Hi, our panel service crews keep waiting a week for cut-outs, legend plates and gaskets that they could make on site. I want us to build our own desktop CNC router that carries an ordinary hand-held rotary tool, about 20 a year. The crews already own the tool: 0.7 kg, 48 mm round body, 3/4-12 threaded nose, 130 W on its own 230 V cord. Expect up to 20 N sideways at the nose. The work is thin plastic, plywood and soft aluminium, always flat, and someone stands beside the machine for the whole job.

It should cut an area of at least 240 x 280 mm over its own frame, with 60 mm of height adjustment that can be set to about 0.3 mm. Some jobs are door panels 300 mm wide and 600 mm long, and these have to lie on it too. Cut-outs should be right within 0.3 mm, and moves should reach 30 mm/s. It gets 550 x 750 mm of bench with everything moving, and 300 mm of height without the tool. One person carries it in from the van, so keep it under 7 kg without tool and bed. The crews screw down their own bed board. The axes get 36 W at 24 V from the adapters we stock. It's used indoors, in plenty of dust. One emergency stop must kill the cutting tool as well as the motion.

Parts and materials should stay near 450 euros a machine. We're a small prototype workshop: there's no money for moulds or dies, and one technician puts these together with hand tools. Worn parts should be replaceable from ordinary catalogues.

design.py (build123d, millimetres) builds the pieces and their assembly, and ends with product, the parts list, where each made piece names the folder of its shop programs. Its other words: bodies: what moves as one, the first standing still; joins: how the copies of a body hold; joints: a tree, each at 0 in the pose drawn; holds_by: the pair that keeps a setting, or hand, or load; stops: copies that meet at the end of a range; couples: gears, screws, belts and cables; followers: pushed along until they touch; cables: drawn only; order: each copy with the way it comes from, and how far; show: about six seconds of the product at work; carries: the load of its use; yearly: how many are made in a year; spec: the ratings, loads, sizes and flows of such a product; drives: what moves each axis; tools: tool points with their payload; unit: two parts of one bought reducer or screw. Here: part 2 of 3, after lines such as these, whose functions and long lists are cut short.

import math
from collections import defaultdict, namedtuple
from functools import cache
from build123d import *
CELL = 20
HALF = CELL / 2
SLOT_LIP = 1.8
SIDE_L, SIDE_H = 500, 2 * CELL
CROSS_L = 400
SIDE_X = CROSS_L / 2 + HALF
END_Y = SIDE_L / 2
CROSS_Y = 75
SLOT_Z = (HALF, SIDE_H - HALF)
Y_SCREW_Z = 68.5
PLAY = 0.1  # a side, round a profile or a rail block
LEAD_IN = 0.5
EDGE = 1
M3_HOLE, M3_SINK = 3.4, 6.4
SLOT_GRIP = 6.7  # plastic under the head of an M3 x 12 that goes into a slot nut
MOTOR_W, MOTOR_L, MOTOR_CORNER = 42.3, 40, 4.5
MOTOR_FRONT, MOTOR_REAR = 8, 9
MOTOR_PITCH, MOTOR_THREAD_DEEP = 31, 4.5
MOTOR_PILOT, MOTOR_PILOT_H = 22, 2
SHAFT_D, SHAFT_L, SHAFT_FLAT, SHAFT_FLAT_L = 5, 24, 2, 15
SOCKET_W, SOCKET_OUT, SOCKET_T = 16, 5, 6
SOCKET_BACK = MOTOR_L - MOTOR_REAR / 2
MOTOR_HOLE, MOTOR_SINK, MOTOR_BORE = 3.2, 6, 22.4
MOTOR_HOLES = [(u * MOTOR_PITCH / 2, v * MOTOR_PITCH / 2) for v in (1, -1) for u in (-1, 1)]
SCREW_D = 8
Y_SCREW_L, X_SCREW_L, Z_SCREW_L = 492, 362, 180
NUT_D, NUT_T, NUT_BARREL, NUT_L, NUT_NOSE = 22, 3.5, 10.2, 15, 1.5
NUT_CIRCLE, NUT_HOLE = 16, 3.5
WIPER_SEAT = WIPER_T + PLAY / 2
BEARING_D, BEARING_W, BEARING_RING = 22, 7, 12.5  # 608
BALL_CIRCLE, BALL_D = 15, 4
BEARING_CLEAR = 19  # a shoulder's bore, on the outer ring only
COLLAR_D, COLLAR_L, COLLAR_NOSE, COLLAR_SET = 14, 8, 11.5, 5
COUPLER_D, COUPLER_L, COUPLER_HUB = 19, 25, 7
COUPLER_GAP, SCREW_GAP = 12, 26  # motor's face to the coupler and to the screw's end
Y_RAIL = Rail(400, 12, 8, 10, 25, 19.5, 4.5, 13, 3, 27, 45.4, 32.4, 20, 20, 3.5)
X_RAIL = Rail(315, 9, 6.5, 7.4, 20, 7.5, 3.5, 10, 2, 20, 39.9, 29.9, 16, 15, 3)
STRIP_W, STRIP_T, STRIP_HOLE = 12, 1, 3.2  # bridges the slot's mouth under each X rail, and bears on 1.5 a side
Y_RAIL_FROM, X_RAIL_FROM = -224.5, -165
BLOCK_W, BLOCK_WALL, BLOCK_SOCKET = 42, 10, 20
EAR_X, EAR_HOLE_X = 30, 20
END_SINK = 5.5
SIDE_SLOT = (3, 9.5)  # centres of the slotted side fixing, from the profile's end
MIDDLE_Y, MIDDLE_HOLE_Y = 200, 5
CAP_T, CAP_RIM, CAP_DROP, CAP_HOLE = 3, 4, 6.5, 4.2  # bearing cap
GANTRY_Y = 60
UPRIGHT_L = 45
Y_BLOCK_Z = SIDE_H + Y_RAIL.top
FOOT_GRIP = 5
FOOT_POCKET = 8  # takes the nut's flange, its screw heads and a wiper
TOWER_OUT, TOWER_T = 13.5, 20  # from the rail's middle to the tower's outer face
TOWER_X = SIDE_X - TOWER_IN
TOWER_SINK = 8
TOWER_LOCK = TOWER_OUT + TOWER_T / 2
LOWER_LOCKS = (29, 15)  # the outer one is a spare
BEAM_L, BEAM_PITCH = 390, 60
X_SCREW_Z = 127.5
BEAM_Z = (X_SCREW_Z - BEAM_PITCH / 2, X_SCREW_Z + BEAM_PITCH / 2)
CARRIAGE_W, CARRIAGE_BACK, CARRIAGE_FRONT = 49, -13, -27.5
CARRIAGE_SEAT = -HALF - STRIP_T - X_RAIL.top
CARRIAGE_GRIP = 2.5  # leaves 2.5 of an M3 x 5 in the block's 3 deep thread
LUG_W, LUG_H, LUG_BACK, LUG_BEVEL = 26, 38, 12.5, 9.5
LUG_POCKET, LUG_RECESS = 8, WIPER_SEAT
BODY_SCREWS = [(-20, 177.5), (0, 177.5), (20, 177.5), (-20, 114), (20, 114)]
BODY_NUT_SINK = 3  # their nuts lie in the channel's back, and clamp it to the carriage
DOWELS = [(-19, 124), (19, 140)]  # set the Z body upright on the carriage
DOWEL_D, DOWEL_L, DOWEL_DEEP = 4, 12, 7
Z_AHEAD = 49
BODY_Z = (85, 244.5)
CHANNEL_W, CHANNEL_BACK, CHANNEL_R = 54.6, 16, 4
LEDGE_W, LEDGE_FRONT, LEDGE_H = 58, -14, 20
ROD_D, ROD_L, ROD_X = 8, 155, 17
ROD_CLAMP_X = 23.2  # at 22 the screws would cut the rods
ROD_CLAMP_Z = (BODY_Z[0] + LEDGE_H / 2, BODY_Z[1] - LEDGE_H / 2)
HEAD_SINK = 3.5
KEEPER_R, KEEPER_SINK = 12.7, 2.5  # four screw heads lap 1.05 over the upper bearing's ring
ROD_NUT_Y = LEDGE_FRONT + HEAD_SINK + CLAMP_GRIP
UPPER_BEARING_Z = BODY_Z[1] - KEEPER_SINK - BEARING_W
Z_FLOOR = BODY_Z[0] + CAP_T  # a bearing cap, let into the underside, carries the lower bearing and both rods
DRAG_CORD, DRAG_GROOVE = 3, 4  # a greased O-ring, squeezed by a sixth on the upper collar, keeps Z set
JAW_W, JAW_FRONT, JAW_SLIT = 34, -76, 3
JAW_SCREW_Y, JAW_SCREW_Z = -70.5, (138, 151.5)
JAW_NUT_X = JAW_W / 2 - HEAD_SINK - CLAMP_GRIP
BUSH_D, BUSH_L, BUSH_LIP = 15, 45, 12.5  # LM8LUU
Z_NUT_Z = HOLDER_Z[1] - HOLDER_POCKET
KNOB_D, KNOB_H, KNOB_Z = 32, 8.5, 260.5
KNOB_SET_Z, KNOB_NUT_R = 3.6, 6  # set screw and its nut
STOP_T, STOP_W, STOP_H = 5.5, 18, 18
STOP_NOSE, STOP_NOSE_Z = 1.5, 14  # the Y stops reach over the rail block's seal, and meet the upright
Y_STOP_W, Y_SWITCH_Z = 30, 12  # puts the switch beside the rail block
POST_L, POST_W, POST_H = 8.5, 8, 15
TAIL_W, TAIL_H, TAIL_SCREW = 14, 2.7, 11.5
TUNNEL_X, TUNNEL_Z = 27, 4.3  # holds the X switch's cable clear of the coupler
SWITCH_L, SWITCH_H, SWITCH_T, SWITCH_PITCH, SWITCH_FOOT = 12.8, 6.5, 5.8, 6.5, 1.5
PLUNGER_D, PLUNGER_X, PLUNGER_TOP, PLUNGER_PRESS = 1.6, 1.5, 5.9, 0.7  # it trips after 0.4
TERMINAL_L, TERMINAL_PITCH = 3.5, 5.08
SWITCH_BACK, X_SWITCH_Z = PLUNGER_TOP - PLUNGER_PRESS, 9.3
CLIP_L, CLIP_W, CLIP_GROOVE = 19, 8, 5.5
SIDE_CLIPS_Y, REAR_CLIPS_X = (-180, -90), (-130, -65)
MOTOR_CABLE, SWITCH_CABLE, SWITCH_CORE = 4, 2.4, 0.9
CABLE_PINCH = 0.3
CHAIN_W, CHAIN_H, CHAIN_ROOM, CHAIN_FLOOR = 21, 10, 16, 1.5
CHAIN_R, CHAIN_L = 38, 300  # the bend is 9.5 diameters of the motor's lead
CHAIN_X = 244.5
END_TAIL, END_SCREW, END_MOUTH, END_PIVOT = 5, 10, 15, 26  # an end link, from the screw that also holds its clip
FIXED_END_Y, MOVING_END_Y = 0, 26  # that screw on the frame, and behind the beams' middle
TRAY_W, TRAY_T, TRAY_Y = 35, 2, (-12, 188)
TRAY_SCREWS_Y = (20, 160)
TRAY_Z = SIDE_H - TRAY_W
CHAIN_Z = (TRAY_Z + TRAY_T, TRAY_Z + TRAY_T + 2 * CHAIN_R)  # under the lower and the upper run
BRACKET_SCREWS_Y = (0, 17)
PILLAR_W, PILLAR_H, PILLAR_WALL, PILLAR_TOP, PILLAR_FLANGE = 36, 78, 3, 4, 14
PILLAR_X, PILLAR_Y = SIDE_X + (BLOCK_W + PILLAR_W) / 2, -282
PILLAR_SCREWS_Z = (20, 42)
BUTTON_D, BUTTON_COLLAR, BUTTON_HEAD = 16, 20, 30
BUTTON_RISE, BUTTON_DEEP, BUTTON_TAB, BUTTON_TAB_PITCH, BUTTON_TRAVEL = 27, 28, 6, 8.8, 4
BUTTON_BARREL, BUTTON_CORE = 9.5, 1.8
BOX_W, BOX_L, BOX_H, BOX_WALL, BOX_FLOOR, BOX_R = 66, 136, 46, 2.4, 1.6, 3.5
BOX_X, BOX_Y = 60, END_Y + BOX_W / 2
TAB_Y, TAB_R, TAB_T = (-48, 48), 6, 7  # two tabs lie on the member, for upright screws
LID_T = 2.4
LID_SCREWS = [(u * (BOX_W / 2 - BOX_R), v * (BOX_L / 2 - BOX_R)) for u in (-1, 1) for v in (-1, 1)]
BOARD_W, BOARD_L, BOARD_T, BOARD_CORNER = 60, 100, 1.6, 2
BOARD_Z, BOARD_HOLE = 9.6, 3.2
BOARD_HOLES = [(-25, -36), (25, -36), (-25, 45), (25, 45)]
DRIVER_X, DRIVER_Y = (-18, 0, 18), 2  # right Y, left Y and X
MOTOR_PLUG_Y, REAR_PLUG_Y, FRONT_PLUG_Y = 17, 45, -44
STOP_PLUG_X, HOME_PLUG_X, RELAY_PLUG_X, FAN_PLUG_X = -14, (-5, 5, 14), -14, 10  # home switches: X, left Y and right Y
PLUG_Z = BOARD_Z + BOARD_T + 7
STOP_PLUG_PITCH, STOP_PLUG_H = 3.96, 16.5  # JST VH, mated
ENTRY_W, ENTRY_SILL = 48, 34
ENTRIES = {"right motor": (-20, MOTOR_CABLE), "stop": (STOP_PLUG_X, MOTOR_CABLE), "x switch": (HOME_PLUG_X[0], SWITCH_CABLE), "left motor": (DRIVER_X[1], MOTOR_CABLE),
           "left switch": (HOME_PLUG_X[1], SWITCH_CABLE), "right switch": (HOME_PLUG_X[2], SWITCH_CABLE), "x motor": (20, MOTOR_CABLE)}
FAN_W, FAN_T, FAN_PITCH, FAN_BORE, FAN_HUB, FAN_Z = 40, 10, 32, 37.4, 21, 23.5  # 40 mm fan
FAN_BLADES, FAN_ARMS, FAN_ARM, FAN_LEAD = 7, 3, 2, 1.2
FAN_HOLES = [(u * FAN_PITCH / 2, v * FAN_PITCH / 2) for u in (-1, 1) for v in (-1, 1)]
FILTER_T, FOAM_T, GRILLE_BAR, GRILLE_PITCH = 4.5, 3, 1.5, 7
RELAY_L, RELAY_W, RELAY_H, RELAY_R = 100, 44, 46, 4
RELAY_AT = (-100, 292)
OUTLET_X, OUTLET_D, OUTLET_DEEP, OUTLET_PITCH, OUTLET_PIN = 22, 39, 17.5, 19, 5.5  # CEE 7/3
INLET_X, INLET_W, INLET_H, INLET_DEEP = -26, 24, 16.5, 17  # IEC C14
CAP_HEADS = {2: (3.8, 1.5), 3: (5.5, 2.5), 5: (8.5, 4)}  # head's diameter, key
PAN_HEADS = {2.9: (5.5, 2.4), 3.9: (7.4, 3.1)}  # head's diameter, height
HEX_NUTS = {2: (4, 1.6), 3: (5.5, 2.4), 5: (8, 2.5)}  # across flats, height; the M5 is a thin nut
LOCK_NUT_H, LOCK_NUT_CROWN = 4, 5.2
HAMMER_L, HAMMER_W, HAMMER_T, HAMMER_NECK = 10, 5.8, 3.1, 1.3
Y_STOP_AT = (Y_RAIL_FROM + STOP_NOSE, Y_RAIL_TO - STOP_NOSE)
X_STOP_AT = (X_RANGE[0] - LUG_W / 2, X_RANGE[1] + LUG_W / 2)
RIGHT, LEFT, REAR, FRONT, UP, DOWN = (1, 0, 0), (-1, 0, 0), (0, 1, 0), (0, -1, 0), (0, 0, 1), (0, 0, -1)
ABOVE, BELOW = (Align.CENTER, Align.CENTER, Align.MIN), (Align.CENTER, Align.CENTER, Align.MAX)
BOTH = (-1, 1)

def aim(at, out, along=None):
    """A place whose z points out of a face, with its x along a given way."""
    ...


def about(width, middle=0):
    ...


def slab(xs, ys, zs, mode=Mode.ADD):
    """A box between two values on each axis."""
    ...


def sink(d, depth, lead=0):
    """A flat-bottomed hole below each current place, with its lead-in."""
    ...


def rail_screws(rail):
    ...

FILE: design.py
@cache
def make_bearing_outer():
    with BuildPart() as ring:
        Cylinder(BEARING_D / 2, BEARING_W, align=ABOVE)
        chamfer(ring.edges().filter_by(GeomType.CIRCLE), 0.3)
        with Locations((0, 0, BEARING_W), aim((0, 0, 0), DOWN)):
            sink(BEARING_CLEAR, 0.3)  # the shields lie below the faces
            sink(BEARING_RING + PLAY, BEARING_W)
        with Locations((0, 0, BEARING_W / 2)):
            Torus(BALL_CIRCLE / 2, BALL_D / 2)  # the row of balls
    return ring.part


@cache
def make_bearing_inner():
    with BuildPart() as ring:
        Cylinder(BEARING_RING / 2, BEARING_W, align=ABOVE)
        Hole(SCREW_D / 2)
        with Locations((0, 0, BEARING_W / 2)):
            Torus(BALL_CIRCLE / 2, BALL_D / 2 + PLAY / 4, mode=Mode.SUBTRACT)
    return ring.part


@cache
def make_collar():
    """Its nose, at z = 0, bears on an inner ring; the set screw comes in from +x."""
    with BuildPart() as collar:
        Cylinder(COLLAR_D / 2, COLLAR_L, align=ABOVE)
        chamfer(collar.edges().group_by(Axis.Z)[0], (COLLAR_D - COLLAR_NOSE) / 2)
        Hole(SCREW_D / 2)
        with Locations(aim((COLLAR_D / 2, 0, COLLAR_SET), RIGHT)):
            sink(3, COLLAR_D / 2)
    return collar.part


@cache
def make_coupler():
    """The motor's bore is at z = 0; both set screws come in from +x."""
    with BuildPart() as coupler:
        Cylinder(COUPLER_D / 2, COUPLER_L, align=ABOVE)
        chamfer(coupler.edges().filter_by(GeomType.CIRCLE), LEAD_IN)
        Hole(SHAFT_D / 2)
        with Locations((0, 0, COUPLER_L)):
            sink(SCREW_D, COUPLER_L - COUPLER_HUB, LEAD_IN)
        for k in range(4):  # slits from either side let it flex
            s = BOTH[k % 2]
            slab((-s * SCREW_D * 0.7, s * COUPLER_D), about(COUPLER_D), about(LEAD_IN, COUPLER_L / 2 + 2.5 * (k - 1.5)), Mode.SUBTRACT)
        with Locations(*[aim((COUPLER_D / 2, 0, z), RIGHT) for z in about(COUPLER_L - COUPLER_HUB, COUPLER_L / 2)]):
            sink(4, COUPLER_D / 2)
    return coupler.part


def motor_slice(top, length):
    with BuildPart() as piece:
        slab(about(MOTOR_W), about(MOTOR_W), (top - length, top))
        chamfer(piece.edges().filter_by(Axis.Z), MOTOR_CORNER)
    return piece.part


@cache
def make_motor_front():
    with BuildPart() as bell:
        add(motor_slice(0, MOTOR_FRONT))
        Cylinder(MOTOR_PILOT / 2, MOTOR_PILOT_H, align=ABOVE)
        with Locations((0, 0, MOTOR_PILOT_H)):
            sink(SHAFT_D + PLAY, MOTOR_PILOT_H + MOTOR_FRONT)
        with Locations(*MOTOR_HOLES):
            sink(3, MOTOR_THREAD_DEEP)
    return bell.part


@cache
def make_motor_stator():
    with BuildPart() as stator:
        add(motor_slice(-MOTOR_FRONT, MOTOR_L - MOTOR_FRONT - MOTOR_REAR))
        Hole(MOTOR_PILOT / 2 + 2 * PLAY)
    return stator.part


@cache
def make_motor_rear():
    with BuildPart() as bell:
        add(motor_slice(MOTOR_REAR - MOTOR_L, MOTOR_REAR))
        Hole(SHAFT_D / 2 + PLAY / 2)
        with Locations(aim((0, 0, -MOTOR_L), DOWN)), Locations(*MOTOR_HOLES):
            sink(MOTOR_SINK, 2.5)
            with Locations((0, 0, -LEAD_IN)):
                Cylinder(2.6, 2, align=BELOW)
                Box(3, 0.7, 1, align=BELOW, mode=Mode.SUBTRACT)
                Box(0.7, 3, 1, align=BELOW, mode=Mode.SUBTRACT)
        slab((-MOTOR_W / 2 - SOCKET_OUT, -MOTOR_W / 2), about(SOCKET_W), about(SOCKET_T, -SOCKET_BACK))
    return bell.part


@cache
def make_motor_rotor():
    with BuildPart() as rotor:
        with Locations((0, 0, SHAFT_L)):
            Cylinder(SHAFT_D / 2, SHAFT_L + MOTOR_L - EDGE, align=BELOW)
        chamfer(rotor.edges().filter_by(GeomType.CIRCLE), 0.3)
        with Locations((0, 0, -MOTOR_FRONT - LEAD_IN)):
            Cylinder(MOTOR_PILOT / 2, MOTOR_L - MOTOR_FRONT - MOTOR_REAR - 2 * LEAD_IN, align=BELOW)
        slab((SHAFT_FLAT, SHAFT_D), about(SHAFT_D), (SHAFT_L - SHAFT_FLAT_L, SHAFT_L), Mode.SUBTRACT)
    return rotor.part


@cache
def make_z_rod():
    with BuildPart() as rod:
        Cylinder(ROD_D / 2, ROD_L, align=ABOVE)
        chamfer(rod.edges().filter_by(GeomType.CIRCLE), LEAD_IN)
    return rod.part


@cache
def make_ball_bush():
    with BuildPart() as bush:
        Cylinder(BUSH_D / 2, BUSH_L, align=ABOVE)
        chamfer(bush.edges().filter_by(GeomType.CIRCLE), 0.3)
        with Locations((0, 0, BUSH_L), aim((0, 0, 0), DOWN)):
            sink(BUSH_LIP, LEAD_IN)  # the lip seals lie inside the sleeve
            sink(ROD_D + 0.04, BUSH_L)
    return bush.part


@cache
def make_switch_case():
    """Lies on z = 0 with its holes on the x axis; the plunger points to +y."""
    with BuildPart() as case:
        slab(about(SWITCH_L), (-SWITCH_FOOT, SWITCH_H - SWITCH_FOOT), (0, SWITCH_T))
        chamfer(case.edges().filter_by(Axis.Z), 0.4)
        with GridLocations(SWITCH_PITCH, 0, 2, 1):
            Hole(1)
        with Locations(aim((PLUNGER_X, SWITCH_H - SWITCH_FOOT, SWITCH_T / 2), REAR)):
            sink(PLUNGER_D + PLAY, 2)
        with Locations((0, -SWITCH_FOOT - TERMINAL_L / 2, SWITCH_T / 2)), GridLocations(TERMINAL_PITCH, 0, 3, 1):
            Box(0.5, TERMINAL_L, 1.2)
    return case.part


@cache
def make_switch_plunger():
    with BuildPart() as plunger:
        with Locations(aim((PLUNGER_X, PLUNGER_TOP, SWITCH_T / 2), REAR)):
            Cylinder(PLUNGER_D / 2, 2.2, align=BELOW)
        fillet(plunger.edges().group_by(Axis.Y)[-1], 0.3)
    return plunger.part


@cache
def make_stop_button_body():
    with BuildPart() as body:
        Cylinder(BUTTON_COLLAR / 2, 5, align=ABOVE)
        fillet(body.edges().group_by(Axis.Z)[-1], EDGE)
        Cylinder(BUTTON_D / 2, BUTTON_BARREL, align=BELOW)
        with Locations((0, 0, 5)):
            sink(13.2, BUTTON_TRAVEL + EDGE)
    return body.part


@cache
def make_stop_button_head():
    with BuildPart() as head:
        with Locations((0, 0, BUTTON_RISE)):
            Cylinder(BUTTON_HEAD / 2, 14, align=BELOW)
            fillet(head.edges().group_by(Axis.Z)[-1], 7)
            Cylinder(6.5, BUTTON_RISE - BUTTON_TRAVEL, align=BELOW)
    return head.part


@cache
def make_stop_button_nut():
    with BuildPart() as nut:
        Cylinder(BUTTON_COLLAR / 2, 4, align=BELOW)
        with PolarLocations(BUTTON_COLLAR / 2, 12):
            sink(2, 4)
        sink(BUTTON_D, 4)
    return nut.part


@cache
def make_stop_button_contacts():
    with BuildPart() as contacts:
        slab(about(BUTTON_COLLAR), about(BUTTON_COLLAR), (-BUTTON_DEEP, -BUTTON_BARREL))
        fillet(contacts.edges().filter_by(Axis.Z), 2)
        with Locations((0, 0, -BUTTON_DEEP)), GridLocations(BUTTON_TAB_PITCH, 0, 2, 1):
            Box(2.8, 0.5, BUTTON_TAB, align=BELOW)
    return contacts.part


@cache
def make_chain_end():
    """An end link with its tongue; the chain leaves along x."""
    with BuildPart() as link:
        with BuildSketch(Plane.XZ):
            with Locations(((END_MOUTH + END_PIVOT) / 2, CHAIN_H / 2)):
                Rectangle(END_PIVOT - END_MOUTH, CHAIN_H)
            with Locations((END_PIVOT, CHAIN_H / 2)):
                Circle(CHAIN_H / 2)
        extrude(amount=CHAIN_W / 2, both=True)
        slab((END_MOUTH, END_PIVOT), about(CHAIN_ROOM), (CHAIN_FLOOR, CHAIN_H - CHAIN_FLOOR), Mode.SUBTRACT)
        slab((END_PIVOT - CHAIN_H / 2, END_PIVOT + CHAIN_H / 2), about(CHAIN_ROOM), (0, CHAIN_H), Mode.SUBTRACT)
        slab((-END_TAIL, END_MOUTH), about(CHAIN_W), (0, CHAIN_FLOOR))
        with Locations((0, 0, CHAIN_FLOOR), (END_SCREW, 0, CHAIN_FLOOR)):
            sink(M3_HOLE, CHAIN_FLOOR)
    return link.part


@cache
def make_fan_frame():
    """The outlet face lies on z = 0, and the leads leave at -y."""
    with BuildPart() as frame:
        with BuildSketch():
            RectangleRounded(FAN_W, FAN_W, BOX_R)
            Circle(FAN_BORE / 2, mode=Mode.SUBTRACT)
            with Locations(*FAN_HOLES):
                Circle(M3_HOLE / 2, mode=Mode.SUBTRACT)
        extrude(amount=FAN_T)
        with BuildSketch():
            Circle(FAN_HUB / 2)
            with PolarLocations(FAN_BORE / 4, FAN_ARMS, -90):
                Rectangle(FAN_BORE / 2 + EDGE, 3 * FAN_LEAD)
        extrude(amount=FAN_ARM)
    return frame.part


@cache
def make_fan_rotor():
    low, high = FAN_ARM + 4 * PLAY, FAN_T - LEAD_IN
    with BuildPart() as rotor:
        with Locations((0, 0, (low + high) / 2)):
            with PolarLocations(FAN_BORE / 4, FAN_BLADES):
                Box(FAN_BORE / 2, FAN_T, 0.8, rotation=(35, 0, 0))
            Cylinder(FAN_BORE / 2 - LEAD_IN, high - low, mode=Mode.INTERSECT)
            Cylinder(FAN_HUB / 2, high - low)
    return rotor.part


@cache
def make_filter_guard():
    with BuildPart() as guard:
        with BuildSketch():
            RectangleRounded(FAN_W, FAN_W, BOX_R)
            Circle(FAN_BORE / 2, mode=Mode.SUBTRACT)
            with Locations(*FAN_HOLES):
                Circle(M3_HOLE / 2, mode=Mode.SUBTRACT)
        extrude(amount=FILTER_T)
        with BuildSketch(Plane.XY.offset(FOAM_T)):
            with GridLocations(GRILLE_PITCH, 0, 4, 1):
                Rectangle(GRILLE_BAR, FAN_BORE)
        extrude(amount=FILTER_T - FOAM_T)
    return guard.part


@cache
def make_filter_foam():
    with BuildPart() as foam:
        Cylinder(FAN_BORE / 2, FOAM_T, align=ABOVE)
    return foam.part


@cache
def make_relay_socket():
    """The mains inlet and the tool's socket face +y; the coil's lead leaves at +x."""
    with BuildPart() as case:
        Box(RELAY_L, RELAY_W, RELAY_H, align=ABOVE)
        fillet(case.edges().filter_by(Axis.Y), RELAY_R)
        with Locations(aim((OUTLET_X, RELAY_W / 2, RELAY_H / 2), REAR, RIGHT)):
            sink(OUTLET_D, OUTLET_DEEP, LEAD_IN)
            with GridLocations(OUTLET_PITCH, 0, 2, 1):
                sink(OUTLET_PIN, 2 * OUTLET_DEEP + EDGE)
        slab(about(INLET_W, INLET_X), (RELAY_W / 2 - INLET_DEEP, RELAY_W / 2), about(INLET_H, RELAY_H / 2), Mode.SUBTRACT)
        with Locations(*[aim((INLET_X + x, RELAY_W / 2 - INLET_DEEP, RELAY_H / 2 + z), REAR, RIGHT) for x, z in ((-7, -2), (0, 2), (7, -2))]):
            Box(2, 4, 12, align=ABOVE)
    return case.part


# ---------------------------------------------------------------- fasteners

def key_socket(top, key, depth):
    with BuildSketch(Plane.XY.offset(top)) as hexagon:
        RegularPolygon(key / 2, 6, major_radius=False)
    extrude(hexagon.sketch, amount=-depth, mode=Mode.SUBTRACT)


@cache
def make_cap_screw(d, length):
    head, key = CAP_HEADS[d]
    with BuildPart() as screw:
        Cylinder(head / 2, d, align=ABOVE)
        Cylinder(d / 2, length, align=BELOW)
        chamfer(screw.edges().group_by(Axis.Z)[-1] + screw.edges().group_by(Axis.Z)[0], d / 10)
        key_socket(d, key, d * 0.55)
    return screw.part


@cache
def make_button_screw(length):
    with BuildPart() as screw:
        with BuildSketch(Plane.XZ):
            with BuildLine():
                Polyline((1.9, 2.75), (0, 2.75), (0, -length), (1.9, -length), (2.5, 0.6 - length), (2.5, 0), (4.75, 0), (4.75, 0.4))
                RadiusArc((4.75, 0.4), (1.9, 2.75), -6)
            make_face()
        revolve(axis=Axis.Z)
        key_socket(2.75, 3, 2)
    return screw.part


@cache
def make_forming_screw(d, length):
    head, high = PAN_HEADS[d]
    with BuildPart() as screw:
        Cylinder(head / 2, high, align=ABOVE)
        fillet(screw.edges().group_by(Axis.Z)[-1], high * 0.45)
        Cylinder(d / 2, length - 0.8 * d, align=BELOW)
        with Locations((0, 0, -length)):
            Cone(0.1 * d, d / 2, 0.8 * d, align=ABOVE)
        with Locations((0, 0, high)):
            for turn in (0, 90):
                Box(d, d / 4, high / 2, rotation=(0, 0, turn), align=BELOW, mode=Mode.SUBTRACT)
    return screw.part


@cache
def make_set_screw(d, length):
    with BuildPart() as screw:
        Cylinder(d / 2, length, align=BELOW)
        chamfer(screw.edges().group_by(Axis.Z)[0], 0.12 * d)
        key_socket(0, d / 2, 0.4 * d)
    return screw.part


@cache
def make_nut(d):
    flats, high = HEX_NUTS[d]
    with BuildPart() as nut:
        with BuildSketch():
            RegularPolygon(flats / 2, 6, major_radius=False)
            Circle(d / 2, mode=Mode.SUBTRACT)
        extrude(amount=high)
    return nut.part


@cache
def make_lock_nut():
    with BuildPart() as nut:
        add(make_nut(3))
        Cylinder(LOCK_NUT_CROWN / 2, LOCK_NUT_H, align=ABOVE)
        Hole(1.5)
    return nut.part


@cache
def make_o_ring():
    with BuildPart() as ring:
        Torus((COLLAR_D + DRAG_CORD) / 2, DRAG_CORD / 2)
    return ring.part


@cache
def make_dowel():
    with BuildPart() as pin:
        Cylinder(DOWEL_D / 2, DOWEL_L, align=ABOVE)
        chamfer(pin.edges().filter_by(GeomType.CIRCLE), DOWEL_D / 10)
    return pin.part


@cache
def make_slot_nut():
    """Hammer nut as tightened: its shoulders lie on z = 0, and the slot runs along x."""
    with BuildPart() as nut:
        for across, high in ((HAMMER_L, -HAMMER_T), (HAMMER_W, HAMMER_NECK)):
            with BuildSketch() as plan:
                Rectangle(HAMMER_W, across)
                fillet([v for v in plan.vertices() if v.X * v.Y > 0], 0.45 * HAMMER_W)
            extrude(amount=high)
        with BuildSketch(Plane.YZ) as section:
            Rectangle(HAMMER_L, 2 * HAMMER_T)
            chamfer(section.vertices(), EDGE)
        extrude(amount=HAMMER_W, both=True, mode=Mode.INTERSECT)
        Hole(1.5)
    return nut.part


# ---------------------------------------------------------------- where each copy sits

places, bodies, place_of, slot_nuts = defaultdict(list), defaultdict(list), {}, defaultdict(list)


def fit(piece, body, *locations):
    """Enters copies of a piece on a body, and gives their names."""
    names = [f"{piece}-{len(places[piece]) + k + 1}" for k in range(len(locations))]
    places[piece] += locations
    bodies[body] += names
    place_of.update(zip(names, locations))
    return names


def slot_screws(bar, grip, length, *faces):
    """M3 screws through a part of that thickness into slot nuts of a profile; each face has its x along the slot."""
    body = "gantry" if bar in beams else "frame"
    slot_nuts[bar] += fit("Slot nut", body, *[face * Pos(Z=-SLOT_LIP) for face in faces])
    return fit(f"Screw M3x{length}", body, *[face * Pos(Z=grip) for face in faces])


def guide(axis, rail, bar, body, start, block_at, packing=0):
    """A rail on a profile or on a strip that lies there, and its block with caps and seals."""
    holder, seat = "gantry" if bar in beams else "frame", start * Pos(Z=packing)
    laid = (fit("Rail strip", holder, start) if packing else []) + fit(f"{axis} rail", holder, seat)
    screws = slot_screws(bar, packing + rail.height - rail.sink, 8, *[start * Pos(x, 0) for x in rail_screws(rail)])
    at = seat * Pos(block_at, 0)
    block = fit(f"{axis} rail block", body, at) + fit(f"{axis} block caps", body, at) + fit(f"{axis} block seals", body, at)
    return dict(rail=laid, screws=screws, block=block)


def bearing(body, spindle, at):
    return fit("Bearing outer ring", body, at) + fit("Bearing inner ring", spindle, at)


def collar(spindle, at):
    """This set screw, like all others and the plain nuts, goes in with thread locker."""
    return fit("Lock collar", spindle, at) + fit("Set screw M3x3", spindle, at * aim((SCREW_D / 2 + 3, 0, COLLAR_SET), RIGHT))


def bearing_cap(body, at, length):
    return fit("Bearing cap", body, at) + fit(f"Forming screw 3.9x{length}", body, *[at * Pos(u, v, CAP_T) for u, v in MOTOR_HOLES[:2]])


def lead_nut(axis, body, at, screws):
    heads = [at * Rot(Z=360 * k / screws) * Pos(NUT_CIRCLE / 2, 0, NUT_T) for k in range(screws)]
    return fit(f"{axis} lead nut", body, at) + fit("Forming screw 2.9x13", body, *heads)


def wipers(body, *faces):
    """Felt rings let into the faces at both ends of a lead nut."""
    return fit("Felt wiper", body, *[face * Pos(Z=-WIPER_SEAT) for face in faces])


def drive(body, spindle, at, turned, grip, length):
    """A motor with its four screws, and the coupler on its shaft."""
    shaft = at * Rot(Z=turned)
    motor = fit("Motor front bell", body, at) + fit("Motor stator", body, at) + fit("Motor rear bell", body, at) + fit("Motor rotor", spindle, shaft)
    hub = shaft * Pos(Z=COUPLER_GAP)
    seats = ((SHAFT_FLAT, COUPLER_HUB / 2), (SCREW_D / 2, COUPLER_L - COUPLER_HUB / 2))
    return dict(motor=motor, coupler=fit("Coupler", spindle, hub), set=fit("Set screw M4x5", spindle, *[hub * aim((r + 5, 0, z), RIGHT) for r, z in seats]),
                screws=fit(f"Screw M3x{length}", body, *[at * Pos(u, v, grip) for u, v in MOTOR_HOLES]))


def stop_on(bar, piece, at, screw=TAIL_SCREW):
    return fit(piece, "gantry" if bar in beams else "frame", at) + slot_screws(bar, SLOT_GRIP, 12, at * Pos(screw, 0))


def home_switch(stop, body, plunger, aside, height):
    """A switch on the side of a stop, that far from its middle."""
    out, along = (REAR, DOWN) if aside > 0 else (FRONT, UP)
    seat = place_of[stop[0]] * aim((SWITCH_BACK, aside, height), out, along)
    return dict(stop=stop, switch=fit("Home switch", body, seat) + fit("Home switch plunger", plunger, seat),
                screws=fit("Screw M2x16", body, *[seat * Pos(x, 0, SWITCH_T) for x in about(SWITCH_PITCH)]),
                nuts=fit("Nut M2", body, *[seat * aim((x, 0, -POST_W), DOWN, REAR) for x in about(SWITCH_PITCH)]))


def chain_end(body, at):
    """An end link, and the clip on its tongue that takes the pull off both leads."""
    return fit("Chain end link", body, at) + fit("Cable clip", body, at * Pos(Z=CHAIN_FLOOR) * Rot(Z=180))


def clip_on(bar, at):
    return fit("Cable clip", "frame", at) + slot_screws(bar, SLOT_GRIP, 12, at)


END_MEMBER_Y = END_Y - HALF
Z_SCREW_Y = GANTRY_Y - Z_AHEAD
on_gantry, on_z_axis, on_box = Pos(0, GANTRY_Y), Pos(0, Z_SCREW_Y), Pos(BOX_X, BOX_Y) * Rot(Z=-90)

sides = fit("Side member", "frame", *[Pos(s * SIDE_X, 0, SIDE_H / 2) * Rot(Z=90) for s in BOTH])
crosses = fit("Cross member", "frame", *[Pos(0, s * CROSS_Y, HALF) for s in BOTH])
ends = fit("End member", "frame", *[Pos(0, s * END_MEMBER_Y, HALF) for s in BOTH])
beams = fit("Beam", "gantry", *[Pos(0, GANTRY_Y, z) for z in BEAM_Z])
cross_screws = [fit("Button screw M5x12", "frame", *[aim((s * (CROSS_L / 2 + SLOT_LIP), y * CROSS_Y, HALF), (s, 0, 0)) for s in BOTH]) for y in BOTH]


def y_side(s, bar, hand):
    """Everything along one side member."""
    x, spindle = s * SIDE_X, f"{hand.lower()} screw"
    side = dict(spindle=spindle, guide=guide("Y", Y_RAIL, bar, "gantry", aim((x, Y_RAIL_FROM, SIDE_H), UP, REAR), GANTRY_Y - Y_RAIL_FROM))
    side["guide"]["block"] += fit("Y seal screws", "gantry", place_of[side["guide"]["block"][0]])
    side["front stop"] = stop_on(bar, "Rail stop", aim((x, Y_STOP_AT[0], SIDE_H), UP, FRONT), STOP_NOSE + STOP_T / 2)
    rear_stop = stop_on(bar, "Y end stop", aim((x, Y_STOP_AT[1], SIDE_H), UP, REAR))
    side["home"] = home_switch(rear_stop, "frame", f"{hand.lower()} plunger", s * Y_STOP_W / 2, Y_SWITCH_Z)
    side["front"] = fit(f"{hand} front block", "frame", Pos(x, -END_Y))
    side["rear"] = fit(f"{hand} motor block", "frame", Pos(x, END_Y) * Rot(Z=180))
    side["middle"] = fit("Middle block", "frame", Pos(x, MIDDLE_Y))
    for end, way, member in (("front", -1, ends[0]), ("rear", 1, ends[1])):
        out, face = (0, way, 0), END_Y + BLOCK_WALL
        side[f"{end} screws"] = (
            fit("Button screw M5x20", "frame", aim((x, way * face, SLOT_Z[0]), out))
            + fit("Screw M5x16", "frame", aim((x, way * (face - END_SINK), SLOT_Z[1]), out))
            + slot_screws(member, SLOT_GRIP, 12, aim((x - s * EAR_HOLE_X, way * END_Y, HALF), out, RIGHT))
            + slot_screws(bar, SLOT_GRIP, 12, *[aim((x + f * HALF, way * (END_Y - SIDE_SLOT[1]), SLOT_Z[1]), (f, 0, 0), REAR) for f in BOTH]))
    side["middle screws"] = slot_screws(bar, SLOT_GRIP, 12, *[aim((x + f * HALF, MIDDLE_Y + MIDDLE_HOLE_Y, z), (f, 0, 0), REAR) for f in BOTH for z in SLOT_Z])
    side["front bearing"] = bearing("frame", spindle, aim((x, -END_Y - BEARING_W, Y_SCREW_Z), REAR))
    side["middle bearing"] = bearing("frame", spindle, aim((x, MIDDLE_Y - BEARING_W, Y_SCREW_Z), REAR))
    side["front cap"], side["middle cap"] = [bearing_cap("frame", aim((x, y, Y_SCREW_Z), REAR, LEFT), 13) for y in (-END_Y, MIDDLE_Y)]
    side["collars"] = [collar(spindle, aim((x, MIDDLE_Y - BEARING_W, Y_SCREW_Z), FRONT, UP)), collar(spindle, aim((x, MIDDLE_Y, Y_SCREW_Z), REAR, UP))]
    side["drive"] = drive("frame", spindle, aim((x, END_Y + BLOCK_WALL, Y_SCREW_Z), FRONT, UP), 0, BLOCK_WALL, 14)
    side["screw"] = fit("Y lead screw", spindle, aim((x, END_Y + BLOCK_WALL - SCREW_GAP, Y_SCREW_Z), FRONT, UP))
    side["upright"] = fit(f"{hand} upright", "gantry", Pos(x, GANTRY_Y))
    side["nut"] = lead_nut("Y", "gantry", aim((x, GANTRY_Y - UPRIGHT_L / 2 + FOOT_POCKET, Y_SCREW_Z), FRONT, UP), 2)
    side["wipers"] = wipers("gantry", *[aim((x, GANTRY_Y + f * UPRIGHT_L / 2, Y_SCREW_Z), (0, f, 0)) for f in BOTH])
    side["foot screws"] = fit("Screw M3x8", "gantry", *[Pos(x + u, GANTRY_Y + v, Y_BLOCK_Z + FOOT_GRIP) for u in about(Y_RAIL.across) for v in about(Y_RAIL.along)])
    lock = x - s * TOWER_LOCK
    side["locks"] = (slot_screws(beams[1], SLOT_GRIP, 12, aim((lock, GANTRY_Y, BEAM_Z[1] + HALF), UP, RIGHT), aim((lock, GANTRY_Y - HALF, BEAM_Z[1]), FRONT, RIGHT))
                     + slot_screws(beams[0], SLOT_GRIP, 12, aim((x - s * LOWER_LOCKS[0], GANTRY_Y - HALF, BEAM_Z[0]), FRONT, RIGHT)))
    return side


left, right = y_side(-1, sides[0], "Left"), y_side(1, sides[1], "Right")
hands = {"left": left, "right": right}

x_guides = [guide("X", X_RAIL, bar, "carriage", aim((X_RAIL_FROM, GANTRY_Y - HALF, z), FRONT, RIGHT), -X_RAIL_FROM, STRIP_T) for bar, z in zip(beams, BEAM_Z)]
x_stop = stop_on(beams[1], "X end stop", aim((X_STOP_AT[0], GANTRY_Y, BEAM_Z[1] - HALF), DOWN, LEFT))
x_home = home_switch(stop_on(beams[1], "X home stop", aim((X_STOP_AT[1], GANTRY_Y, BEAM_Z[1] - HALF), DOWN, RIGHT)), "gantry", "x plunger", POST_W / 2, X_SWITCH_Z)
x_bearing = bearing("gantry", "x screw", aim((-TOWER_X - BEARING_W, GANTRY_Y, X_SCREW_Z), RIGHT))

x_cap = bearing_cap("gantry", aim((-TOWER_X, GANTRY_Y, X_SCREW_Z), RIGHT, REAR), 22)
x_collars = [collar("x screw", aim((-TOWER_X - BEARING_W, GANTRY_Y, X_SCREW_Z), LEFT, REAR)), collar("x screw", aim((-TOWER_X, GANTRY_Y, X_SCREW_Z), RIGHT, REAR))]
x_drive = drive("gantry", "x screw", aim((SIDE_X - TOWER_OUT, GANTRY_Y, X_SCREW_Z), LEFT, UP), 90, TOWER_T - TOWER_SINK, 16)
x_screw = fit("X lead screw", "x screw", aim((SIDE_X - TOWER_OUT - SCREW_GAP, GANTRY_Y, X_SCREW_Z), LEFT, REAR))
carriage = fit("X carriage", "carriage", on_gantry)
x_nut = lead_nut("X", "carriage", aim((LUG_POCKET - LUG_W / 2, GANTRY_Y, X_SCREW_Z), LEFT, UP) * Rot(Z=45), 4)
x_wipers = wipers("carriage", *[aim((f * LUG_W / 2, GANTRY_Y, X_SCREW_Z), (f, 0, 0)) for f in BOTH])
carriage_screws = fit("Screw M3x5", "carriage", *[aim((u, GANTRY_Y + CARRIAGE_SEAT - CARRIAGE_GRIP, z + v), FRONT) for z in BEAM_Z for u in about(X_RAIL.along) for v in about(X_RAIL.across)])

z_body = fit("Z body", "carriage", on_z_axis)
dowels = fit("Dowel 4x12", "carriage", *[on_gantry * aim((x, CARRIAGE_FRONT + DOWEL_DEEP, z), FRONT) for x, z in DOWELS])
body_nuts = fit("Thin nut M5", "carriage", *[on_z_axis * aim((x, CHANNEL_BACK + BODY_NUT_SINK, z), FRONT, UP) for x, z in BODY_SCREWS])
body_screws = fit("Screw M5x20", "carriage", *[on_gantry * aim((x, CARRIAGE_BACK, z), REAR) for x, z in BODY_SCREWS])
rods = fit("Z rod", "carriage", *[on_z_axis * Pos(s * ROD_X, 0, Z_FLOOR) for s in BOTH])
rod_screws = fit("Screw M3x30", "carriage", *[on_z_axis * aim((s * ROD_CLAMP_X, LEDGE_FRONT + HEAD_SINK, z), FRONT) for z in ROD_CLAMP_Z for s in BOTH])
rod_nuts = fit("Lock nut M3", "carriage", *[on_z_axis * aim((s * ROD_CLAMP_X, ROD_NUT_Y, z), REAR, UP) for z in ROD_CLAMP_Z for s in BOTH])
z_bearings = [bearing("carriage", "z screw", on_z_axis * Pos(Z=z)) for z in (Z_FLOOR, UPPER_BEARING_Z)]
z_cap = bearing_cap("carriage", on_z_axis * aim((0, 0, Z_FLOOR), DOWN, LEFT), 13)
keepers = fit("Forming screw 2.9x16", "carriage", *[on_z_axis * Rot(Z=45 + 90 * k) * Pos(KEEPER_R, 0, BODY_Z[1] - KEEPER_SINK) for k in range(4)])
z_collars = [collar("z screw", on_z_axis * aim((0, 0, z), way, REAR)) for z, way in ((Z_FLOOR + BEARING_W, UP), (UPPER_BEARING_Z, DOWN))]
drag_ring = fit("O-ring 14x3", "carriage", on_z_axis * Pos(Z=UPPER_BEARING_Z - DRAG_GROOVE + DRAG_CORD / 2))
z_screw = fit("Z lead screw", "z screw", on_z_axis * aim((0, 0, Z_FLOOR), UP, REAR))
knob = fit("Knob", "z screw", on_z_axis * Pos(Z=KNOB_Z))
knob_nut = fit("Nut M3", "z screw", on_z_axis * aim((0, KNOB_NUT_R, KNOB_Z + KNOB_SET_Z), REAR, UP))
knob_screw = fit("Set screw M3x6", "z screw", on_z_axis * aim((0, SCREW_D / 2 + 6, KNOB_Z + KNOB_SET_Z), REAR))
holder = fit("Tool holder", "tool slide", on_z_axis)
bushes = fit("Ball bush", "tool slide", *[on_z_axis * Pos(s * ROD_X, 0, Z_NUT_Z - BUSH_L) for s in BOTH])
z_nut = lead_nut("Z", "tool slide", on_z_axis * Pos(Z=Z_NUT_Z) * Rot(Z=45), 4)
jaw_screws = fit("Screw M3x30", "tool slide", *[on_z_axis * aim((JAW_W / 2 - HEAD_SINK, JAW_SCREW_Y, z), RIGHT) for z in JAW_SCREW_Z])
jaw_nuts = fit("Lock nut M3", "tool slide", *[on_z_axis * aim((JAW_NUT_X, JAW_SCREW_Y, z), LEFT, UP) for z in JAW_SCREW_Z])

fixed_at = aim((CHAIN_X, FIXED_END_Y, CHAIN_Z[0]), UP, REAR)
moving_at = aim((CHAIN_X, GANTRY_Y + MOVING_END_Y, CHAIN_Z[1]), UP, REAR)
on_clip, on_tongue = Pos(Z=CHAIN_FLOOR + SLOT_GRIP), Pos(END_SCREW, 0, CHAIN_FLOOR)
tray = fit("Chain tray", "frame", Pos(SIDE_X + HALF, 0, TRAY_Z))
tray_screws = slot_screws(sides[1], TRAY_T, 6, *[aim((SIDE_X + HALF, y, SLOT_Z[1]), RIGHT, REAR) for y in TRAY_SCREWS_Y])
fixed_end = chain_end("frame", fixed_at)
fixed_screws = fit("Screw M3x14", "frame", fixed_at * on_clip) + fit("Screw M3x8", "frame", fixed_at * on_tongue)
fixed_nuts = fit("Nut M3", "frame", *[fixed_at * aim((x, 0, -TRAY_T), DOWN, RIGHT) for x in (0, END_SCREW)])
bracket = fit("Chain bracket", "gantry", Pos(SIDE_X + BLOCK_W / 2, GANTRY_Y))
bracket_screws = fit("Forming screw 2.9x16", "gantry", *[aim((SIDE_X + BLOCK_W / 2 + SLOT_GRIP, GANTRY_Y + y, Y_SCREW_Z), RIGHT) for y in BRACKET_SCREWS_Y])
moving_end = chain_end("gantry", moving_at)
moving_screws = fit("Forming screw 2.9x16", "gantry", moving_at * on_clip) + fit("Forming screw 2.9x9.5", "gantry", moving_at * on_tongue)
clips = ([clip_on(sides[1], aim((SIDE_X + HALF, y, HALF), RIGHT, REAR)) for y in SIDE_CLIPS_Y]
         + [clip_on(ends[1], aim((x, END_Y, HALF), REAR, LEFT)) for x in REAR_CLIPS_X])

box = fit("Controller box", "frame", on_box)
box_screws = slot_screws(ends[1], TAB_T, 12, *[on_box * aim((BOX_W / 2 + HALF, y, CELL), UP, REAR) for y in TAB_Y])
board = fit("Controller board", "frame", on_box * Pos(Z=BOARD_Z))
board_screws = fit("Forming screw 2.9x9.5", "frame", *[on_box * Pos(x, y, BOARD_Z + BOARD_T) for x, y in BOARD_HOLES])
lid = fit("Controller lid", "frame", on_box * Pos(Z=BOX_H))
lid_screws = fit("Forming screw 2.9x13", "frame", *[on_box * Pos(x, y, BOX_H + LID_T) for x, y in LID_SCREWS])
filter_at = on_box * aim((0, -BOX_L / 2, FAN_Z), FRONT, UP)
fan_at = filter_at * Pos(Z=-BOX_WALL - FAN_T)
fan = fit("Fan frame", "frame", fan_at) + fit("Fan rotor", "fan", fan_at)
fan_filter = fit("Filter guard", "frame", filter_at) + fit("Filter foam", "frame", filter_at)
fan_screws = fit("Screw M3x20", "frame", *[filter_at * Pos(u, v, FILTER_T) for u, v in FAN_HOLES])
fan_nuts = fit("Nut M3", "frame", *[fan_at * aim((u, v, 0), DOWN, REAR) for u, v in FAN_HOLES])
relay = fit("Relay socket", "frame", Pos(*RELAY_AT))

button_at = Pos(PILLAR_X, PILLAR_Y, PILLAR_H)
pillar = fit("Stop post", "frame", Pos(PILLAR_X, PILLAR_Y))
pillar_screws = fit("Forming screw 2.9x13", "frame", *[aim((SIDE_X + BLOCK_W / 2 + PILLAR_WALL, -END_Y - BLOCK_WALL / 2, z), RIGHT) for z in PILLAR_SCREWS_Z])
button = fit("Stop button body", "frame", button_at) + fit("Stop button head", "stop button", button_at)
button_nut = fit("Stop button nut", "frame", button_at * Pos(Z=-PILLAR_TOP))
button_contacts = fit("Stop button contacts", "frame", button_at)


# ---------------------------------------------------------------- steps of assembly

def put(copies, way=None, travel=30):
    return [{"put": list(copies), "from": way, "travel": travel} if way else {"put": list(copies)}]


def drive_in(copies, travel=25):
    """Each copy goes in along its own axis; those that point the same way share a step."""
    ways = defaultdict(list)
    for name in copies:
        ways[tuple(round(v) for v in Plane(place_of[name]).z_dir)].append(name)
    return [step for way, names in ways.items() for step in put(names, way, travel)]


def screwed(copies, travel=25):
    """A piece, and then its screws."""
    return drive_in(copies[:1], travel) + drive_in(copies[1:], travel)


def group(name, steps, way=None, travel=30):
    return [{"group": name, "steps": steps}, *put([f"@{name}"], way, travel)]


def loaded(bar, way, length):
    return put([bar]) + put(slot_nuts[bar], way, length + HALF)


def guide_steps(parts, way, length):
    return [step for name in parts["rail"] for step in drive_in([name])] + drive_in(parts["screws"]) + put(parts["block"], way, length)


def switch_steps(name, parts, way):
    nuts = [{"put": parts["nuts"], "path": [tuple(Plane(place_of[parts["nuts"][0]]).z_dir * POST_W / 2), tuple(Vector(way) * CELL)]}]
    steps = put(parts["stop"][:1]) + drive_in(parts["switch"]) + drive_in(parts["screws"]) + nuts
    return group(name, steps, way) + drive_in(parts["stop"][1:])


def motor_steps(parts, way):
    return put(parts["motor"]) + put(parts["coupler"], way) + drive_in(parts["set"][:1])


def side_steps(side, hand):
    """The three blocks of one side, with their bearings and the motor."""
    middle = put(side["middle"]) + put(side["middle bearing"], REAR) + screwed(side["middle cap"], 30)
    front = put(side["front"]) + put(side["front bearing"], REAR) + screwed(side["front cap"], 30)
    rear = motor_steps(side["drive"], FRONT) + put(side["rear"], FRONT, 50) + drive_in(side["drive"]["screws"], 40)
    return (group(f"{hand} middle block", middle, UP, 50) + drive_in(side["middle screws"]) + screwed(side["front stop"])
            + group(f"{hand} front block", front, FRONT) + drive_in(side["front screws"])
            + group(f"{hand} motor block", rear, REAR, 40) + drive_in(side["rear screws"]))


def y_screw_steps(side):
    return (put(side["collars"][0][:1], FRONT, 15) + [{"put": side["collars"][1][:1], "path": [[0, 5, 0], [0, 0, 40]]}] + put(side["screw"], FRONT, Y_SCREW_L + CELL)
            + drive_in([side["collars"][0][1], side["collars"][1][1], side["drive"]["set"][1]]))


frame_steps = [
    *[step for k in (0, 1) for step in group(f"cross member {k + 1}", put([crosses[k]]) + drive_in(cross_screws[k]), UP if k else None)],
    *[step for k in (0, 1) for step in group(f"side member {k + 1}", loaded(sides[k], REAR, SIDE_L), REAR, SIDE_L)],
    *[step for k in (0, 1) for step in group(f"end member {k + 1}", loaded(ends[k], RIGHT, CROSS_L), UP, 50)],
    *guide_steps(left["guide"], REAR, 150), *guide_steps(right["guide"], REAR, 150),
    *side_steps(left, "left"), *side_steps(right, "right"),
    *switch_steps("left switch", left["home"], UP), *switch_steps("right switch", right["home"], UP),
]
gantry_steps = [
    *group("upper beam", loaded(beams[1], RIGHT, BEAM_L) + guide_steps(x_guides[1], RIGHT, 180) + screwed(x_stop) + switch_steps("x switch", x_home, DOWN)),
    *group("carriage", put(carriage) + drive_in(dowels) + screwed(x_nut) + drive_in(x_wipers), FRONT, 50),
    *group("lower beam", loaded(beams[0], RIGHT, BEAM_L) + guide_steps(x_guides[0], RIGHT, 180), REAR, 50),
    *drive_in(carriage_screws),
    *group("left upright", put(left["upright"]) + screwed(left["nut"]) + drive_in(left["wipers"]) + drive_in(x_bearing) + screwed(x_cap), LEFT),
    *group("right upright", put(right["upright"]) + screwed(right["nut"]) + drive_in(right["wipers"]), RIGHT),
    *drive_in(right["locks"]),
]
slide = holder + bushes + z_nut + jaw_nuts + jaw_screws
z_steps = [
    *put(z_body), *drive_in(body_nuts), *drive_in(rod_nuts),
    *put(z_bearings[0], DOWN), *screwed(z_cap), *put(drag_ring, UP), *put(z_bearings[1], UP), *drive_in(keepers),
    *put(z_collars[0][:1], UP), *put(z_collars[1][:1], DOWN),
    *group("tool holder", put(holder) + drive_in(bushes, 55) + screwed(z_nut) + drive_in(jaw_nuts) + drive_in(jaw_screws, 35), FRONT, 40),
    *put(rods, UP, ROD_L + HALF),
    {**drive_in(rod_screws, 35)[0], "aside": {name: [0, 0, 2 * CELL] for name in slide}},  # the slide is lifted off the lower pair
    *put(z_screw, UP, Z_SCREW_L), *drive_in([c[1] for c in z_collars]),
    *group("knob", put(knob) + put(knob_nut, DOWN), UP), *drive_in(knob_screw),
]
controller_steps = [
    *put(box), *put(fan, UP, 50), *drive_in(fan_filter), *drive_in(fan_screws), *drive_in(fan_nuts),
    *screwed(board + board_screws, 45),
]
order = [
    *frame_steps,
    *group("gantry", gantry_steps, UP, 50), *drive_in(left["foot screws"] + right["foot screws"], 60),
    *drive_in(left["locks"]),  # the left upright is locked last, so that the rails set the gantry's span
    *y_screw_steps(left), *y_screw_steps(right),
    *group("x motor", motor_steps(x_drive, LEFT), RIGHT, 50), *drive_in(x_drive["screws"]),
    {"put": x_collars[1][:1], "path": [[5, 0, 0], [0, 40, 0]]},
    *group("x screw", put(x_screw) + drive_in(x_collars[0][:1]) + drive_in(x_collars[0][1:]), LEFT, X_SCREW_L + CELL),
    *drive_in([x_collars[1][1], x_drive["set"][1]]),
    *group("z unit", z_steps, FRONT), *drive_in(body_screws),
    *group("controller", controller_steps, UP, 40), *drive_in(box_screws),
    *group("stop post", put(pillar) + put(button, UP) + put(button_nut, DOWN, PILLAR_H) + put(button_contacts, DOWN, PILLAR_H), RIGHT), *drive_in(pillar_screws),
    *group("chain tray", put(tray) + screwed(fixed_end) + drive_in(fixed_screws) + drive_in(fixed_nuts), RIGHT), *drive_in(tray_screws),
    *group("chain bracket", put(bracket) + screwed(moving_end) + drive_in(moving_screws), RIGHT), *drive_in(bracket_screws, 40),
    *[step for clip in clips for step in screwed(clip)],
    *put(relay, UP, 50), *screwed(lid + lid_screws),
]


# ---------------------------------------------------------------- cable ways

BEND, SMALL_BEND = 3.5 * MOTOR_CABLE, 3.5 * SWITCH_CABLE
BOX_ENDS = about(BOX_L, BOX_X)
Y_SOCKET = (END_Y + BLOCK_WALL + SOCKET_BACK, Y_SCREW_Z - MOTOR_W / 2 - SOCKET_OUT)
X_SOCKET = (SIDE_X - TOWER_OUT + SOCKET_BACK, GANTRY_Y, X_SCREW_Z - MOTOR_W / 2 - SOCKET_OUT)
CHAIN_ENDS = (FIXED_END_Y + END_PIVOT, GANTRY_Y + MOVING_END_Y + END_PIVOT)
CHAIN_BEND_Y = (sum(CHAIN_ENDS) + CHAIN_L - math.pi * CHAIN_R) / 2
CHAIN_LANES = about(2 * CLIP_GROOVE, CHAIN_X)  # the motor's lead and the switch's
STOP_LANE = SIDE_X + BLOCK_W / 2 - MOTOR_CABLE  # under the tray and the blocks' heels
IN_SLOT = {MOTOR_CABLE: (END_Y - 4, HALF - 1.2), SWITCH_CABLE: (END_Y - 3, HALF + 2)}  # the rear member's slot, which the box covers


def on(body, *points):
    return [[body, list(at), list(way)] for at, way in points]


def cable(d, *runs, colour="black"):
    return {"d": d, "finish": f"{colour} plastic", "through": [point for run in runs for point in run]}


def quarter(corner, before, after, radius=BEND):
    """Start, middle and end of a right-angled bend."""
    at, u, v = Vector(corner), Vector(before), Vector(after)
    return (at - u * radius, u), (at + (v - u) * radius * (1 - math.sqrt(0.5)), u + v), (at + v * radius, v)


def in_box(x, y, z):
    return BOX_X + y, BOX_Y - x, z


def entry(name, ahead=0):
    """A lead's place in its groove in the box's right end, or that far outside it."""
    x, d = ENTRIES[name]
    return in_box(x, BOX_L / 2 + ahead, ENTRY_SILL + CABLE_PINCH - d / 2)


def through_groove(name):
    return on("frame", (entry(name, EDGE), LEFT), (entry(name, -2 * BOX_WALL), LEFT))


def into_box(name, x, y):
    """Through that groove, and down into a plug on the board."""
    high = entry(name)[2]
    return through_groove(name) + on("frame", *quarter(in_box(x, y, high), LEFT, DOWN, high - PLUG_Z))


def stop_core(x):
    """From the end of the sheath, over the stop button's taller plug and down into it."""
    radius = 3.5 * BUTTON_CORE
    high = BOARD_Z + BOARD_T + STOP_PLUG_H + radius
    return cable(BUTTON_CORE, through_groove("stop")[1:], on("frame", *quarter(in_box(x, REAR_PLUG_Y, high), LEFT, DOWN, radius), (in_box(x, REAR_PLUG_Y, PLUG_Z), DOWN)), colour="red")


def chain_bend(x, rise, ahead):
    """From the moving end link round to the fixed one."""
    low, high = (z + rise for z in CHAIN_Z)
    arc = [((x, CHAIN_BEND_Y + CHAIN_R * math.sin(a), low + CHAIN_R * (1 + math.cos(a))), (0, math.cos(a), -math.sin(a))) for a in (k * math.pi / 4 for k in range(5))]
    return on("gantry", ((x, CHAIN_ENDS[1] + ahead, high), REAR)) + on("frame", *arc, ((x, CHAIN_ENDS[0] + ahead, low), FRONT))


def through_chain(x, d):
    """From clip to clip, and back under the tray."""
    turn = TRAY_Y[0] - 3 * BEND
    return (chain_bend(x, CHAIN_FLOOR + d / 2, -END_PIVOT - CLIP_W / 2)
            + on("frame", *quarter((x, turn, d / 2 + 2 * BEND), FRONT, DOWN), *quarter((x, turn, d / 2), DOWN, REAR)[1:], ((x, END_Y, d / 2), REAR)))


def along_rear_member(d, z, leaves):
    """On the member's back under two clips, then in its slot behind the box."""
    return on("frame", *[((x, END_Y + d / 2, z), RIGHT) for x in (REAR_CLIPS_X[0] - CLIP_W, REAR_CLIPS_X[1] + CLIP_W / 2)],
              ((REAR_CLIPS_X[1] + CELL + HALF, END_Y + EDGE, IN_SLOT[d][1]), (1, -0.2, 0)), *[((x, *IN_SLOT[d]), RIGHT) for x in (BOX_ENDS[0] - HALF, leaves)])


def terminal(switch, along=0):
    return tuple((place_of[switch["switch"][0]] * Pos(along, -SWITCH_FOOT - TERMINAL_L + EDGE, SWITCH_T / 2)).position)


def switch_cores(switch, body, split, back, way):
    """From the end of the sheath to the common and the normally closed terminal."""
    return [cable(SWITCH_CORE, on(body, (split, back), (terminal(switch, along), way))) for along in about(2 * TERMINAL_PITCH)]


def y_switch_lead(s):
    """From beside the switch, past the inner side of the blocks, and over the rear member."""
    inside = s * (SIDE_X - EAR_X - HALF)
    return on("frame", (y_split(s), (-s, 0.6, -0.4)), ((inside, MIDDLE_Y + HALF, SIDE_H), (0, 1, -0.5)), ((inside, END_MEMBER_Y, CELL + SWITCH_CABLE), REAR))


def y_split(s):
    return s * (SIDE_X - EAR_X - EDGE), MIDDLE_Y - BLOCK_WALL - 4, SIDE_H + Y_SWITCH_Z


X_TUNNEL = (X_STOP_AT[1] + TUNNEL_X, BEAM_Z[1] - HALF - TUNNEL_Z)
into_tunnel = quarter((X_TUNNEL[0], GANTRY_Y - POST_W / 2 - EDGE - SMALL_BEND, X_TUNNEL[1]), RIGHT, REAR, SMALL_BEND)
out_of_post = quarter((PILLAR_X, PILLAR_Y, MOTOR_CABLE / 2), DOWN, REAR)
BEHIND_TOWER = GANTRY_Y + UPRIGHT_L / 2 + SWITCH_CABLE
RELAY_LEAD_Z = BOX_H + CABLE_PINCH - SWITCH_CABLE / 2

cables = [
    cable(MOTOR_CABLE,  # left Y motor
          on("frame", ((-SIDE_X, *Y_SOCKET), DOWN), ((-SIDE_X + CELL, Y_SOCKET[0] - BEND, CELL), (1, -0.8, -0.5))), along_rear_member(MOTOR_CABLE, HALF - CLIP_GROOVE, BOX_ENDS[1] + BEND),
          on("frame", ((BOX_ENDS[1] + 2.5 * BEND, END_Y + BEND, HALF + 2), (0.15, 1, 0.4))), into_box("left motor", DRIVER_X[1], MOTOR_PLUG_Y)),
    cable(MOTOR_CABLE,  # right Y motor
          on("frame", *quarter((SIDE_X, Y_SOCKET[0], Y_SOCKET[1] - BEND), DOWN, LEFT)), into_box("right motor", DRIVER_X[0], MOTOR_PLUG_Y)),
    cable(MOTOR_CABLE,  # X motor
          on("gantry", (X_SOCKET, DOWN), ((X_SOCKET[0] + 2, GANTRY_Y + 4, X_SOCKET[2] - HALF), (0.5, 1, -1))), through_chain(CHAIN_LANES[0], MOTOR_CABLE),
          on("frame", *quarter((CHAIN_LANES[0], END_Y + 2 * BEND, MOTOR_CABLE / 2), REAR, LEFT), (entry("x motor", 2 * BEND), LEFT)), into_box("x motor", DRIVER_X[2], MOTOR_PLUG_Y)),
    cable(SWITCH_CABLE,  # X home switch, through its stop, and round the back of the tower and the motor
          on("gantry", *into_tunnel, *quarter((X_TUNNEL[0], BEHIND_TOWER, X_TUNNEL[1]), REAR, RIGHT, SMALL_BEND), ((X_SOCKET[0] - 2, BEHIND_TOWER, X_SCREW_Z - HALF), (1, 0, -0.4)),
             ((CHAIN_X, GANTRY_Y + HALF, CHAIN_Z[1] + 2 * BEND), (0.2, -1, -0.4)), *quarter((CHAIN_LANES[1], GANTRY_Y, CHAIN_Z[1] + CHAIN_FLOOR + SWITCH_CABLE / 2), DOWN, REAR, SMALL_BEND)),
          through_chain(CHAIN_LANES[1], SWITCH_CABLE), on("frame", ((SIDE_X + HALF, entry("x switch")[1], SWITCH_CABLE / 2), LEFT)), into_box("x switch", HOME_PLUG_X[0], REAR_PLUG_Y)),
    *switch_cores(x_home, "gantry", into_tunnel[0][0], LEFT, (-1, 0.6, 0)),
    *[cable(CHAIN_H, chain_bend(x, CHAIN_H / 2, CHAIN_H / 2)) for x in CHAIN_LANES],
    cable(SWITCH_CABLE,  # left Y home switch
          y_switch_lead(-1), on("frame", ((EAR_X + CELL - SIDE_X, END_Y + 3, CELL + EDGE), (1, 0.6, -0.4))), along_rear_member(SWITCH_CABLE, HALF + CLIP_GROOVE, BOX_ENDS[1]),
          on("frame", ((BOX_ENDS[1] + BEND, END_Y, HALF + EDGE), (1, 0.6, 0)), ((BOX_ENDS[1] + 1.8 * BEND, END_Y + BEND, CELL - 2), (0, 1, 0.8))), into_box("left switch", HOME_PLUG_X[1], REAR_PLUG_Y)),
    cable(SWITCH_CABLE,  # right Y home switch
          y_switch_lead(1), on("frame", ((BOX_ENDS[1] + 2 * BEND, END_Y + BEND, ENTRY_SILL - SMALL_BEND), (-1, 0.5, 0))), into_box("right switch", HOME_PLUG_X[2], REAR_PLUG_Y)),
    *[core for s, side in zip(BOTH, hands.values()) for core in switch_cores(side["home"], "frame", y_split(s), (s, -0.6, 0.4), (s, -0.5, 0))],
    cable(MOTOR_CABLE,  # stop button, along the right side member and over the gantry's leads
          on("frame", *out_of_post, ((PILLAR_X, PILLAR_Y + PILLAR_W, MOTOR_CABLE / 2), REAR),
             *[((SIDE_X + HALF + MOTOR_CABLE / 2, y, HALF - CLIP_GROOVE), REAR) for y in (SIDE_CLIPS_Y[0] - CLIP_W, SIDE_CLIPS_Y[1] + CLIP_W)],
             *[((STOP_LANE, y, MOTOR_CABLE / 2), REAR) for y in (TRAY_Y[0] - CELL, END_Y + BLOCK_WALL)], ((STOP_LANE, END_Y + 2 * BEND, 2 * MOTOR_CABLE), (-0.2, 1, 0.5)),
             ((STOP_LANE - 2 * BEND, entry("stop")[1], CELL - MOTOR_CABLE), (-1, 0, 0.2))), through_groove("stop")),
    *[stop_core(x) for x in about(STOP_PLUG_PITCH, STOP_PLUG_X)],
    *[cable(BUTTON_CORE, on("frame", (out_of_post[0][0], UP), ((x, PILLAR_Y, PILLAR_H - BUTTON_DEEP - BUTTON_TAB), UP)), colour="red") for x in about(BUTTON_TAB_PITCH, PILLAR_X)],
    *[cable(FAN_LEAD,  # fan
            on("frame", (in_box(FAN_W / 2, BOX_WALL + FAN_T - BOX_L / 2 - EDGE, FAN_Z + s * FAN_LEAD / 2), FRONT), (in_box(FAN_W / 2 + 7, FRONT_PLUG_Y - 6, FAN_Z + 3 + s * FAN_LEAD / 2), (1, 0, 0.3)),
               (in_box(FAN_PLUG_X + SMALL_BEND, FRONT_PLUG_Y, PLUG_Z + SMALL_BEND + s * FAN_LEAD / 2), REAR), (in_box(FAN_PLUG_X - s * FAN_LEAD, FRONT_PLUG_Y, PLUG_Z), DOWN)), colour=colour)
      for s, colour in zip(BOTH, ("red", "black"))],
    cable(SWITCH_CABLE,  # the relay's coil
          on("frame", ((RELAY_AT[0] + RELAY_L / 2, RELAY_AT[1] + HALF, RELAY_H / 2), RIGHT), (in_box(-BOX_W / 2 - BEND, FRONT_PLUG_Y - BEND, RELAY_LEAD_Z), RIGHT),
             *[(in_box(x - BOX_W / 2, FRONT_PLUG_Y, RELAY_LEAD_Z), FRONT) for x in (-EDGE, BOX_WALL + EDGE)], (in_box(RELAY_PLUG_X, FRONT_PLUG_Y, PLUG_Z + BEND), DOWN),
             (in_box(RELAY_PLUG_X, FRONT_PLUG_Y, PLUG_Z), DOWN))),
]


# ---------------------------------------------------------------- parts list

def thread(d, pitch, start, end, male=False):
    return {"male": male, "d": d, "pitch": pitch, "from": list(start), "to": list(end)}


def made(name, material, finish):
    return {name: {"folder": name.lower().replace(" ", "_"), "material": material, "finish": finish}}


def bought(name, material, finish, grams, *threads):
    return {"bought": name, "material": material, "finish": finish, "grams": grams, **({"threads": list(threads)} if threads else {})}


def rail_name(rail):
    return f"profile rail and carriage miniature {rail.width}, long, {rail.length} long"
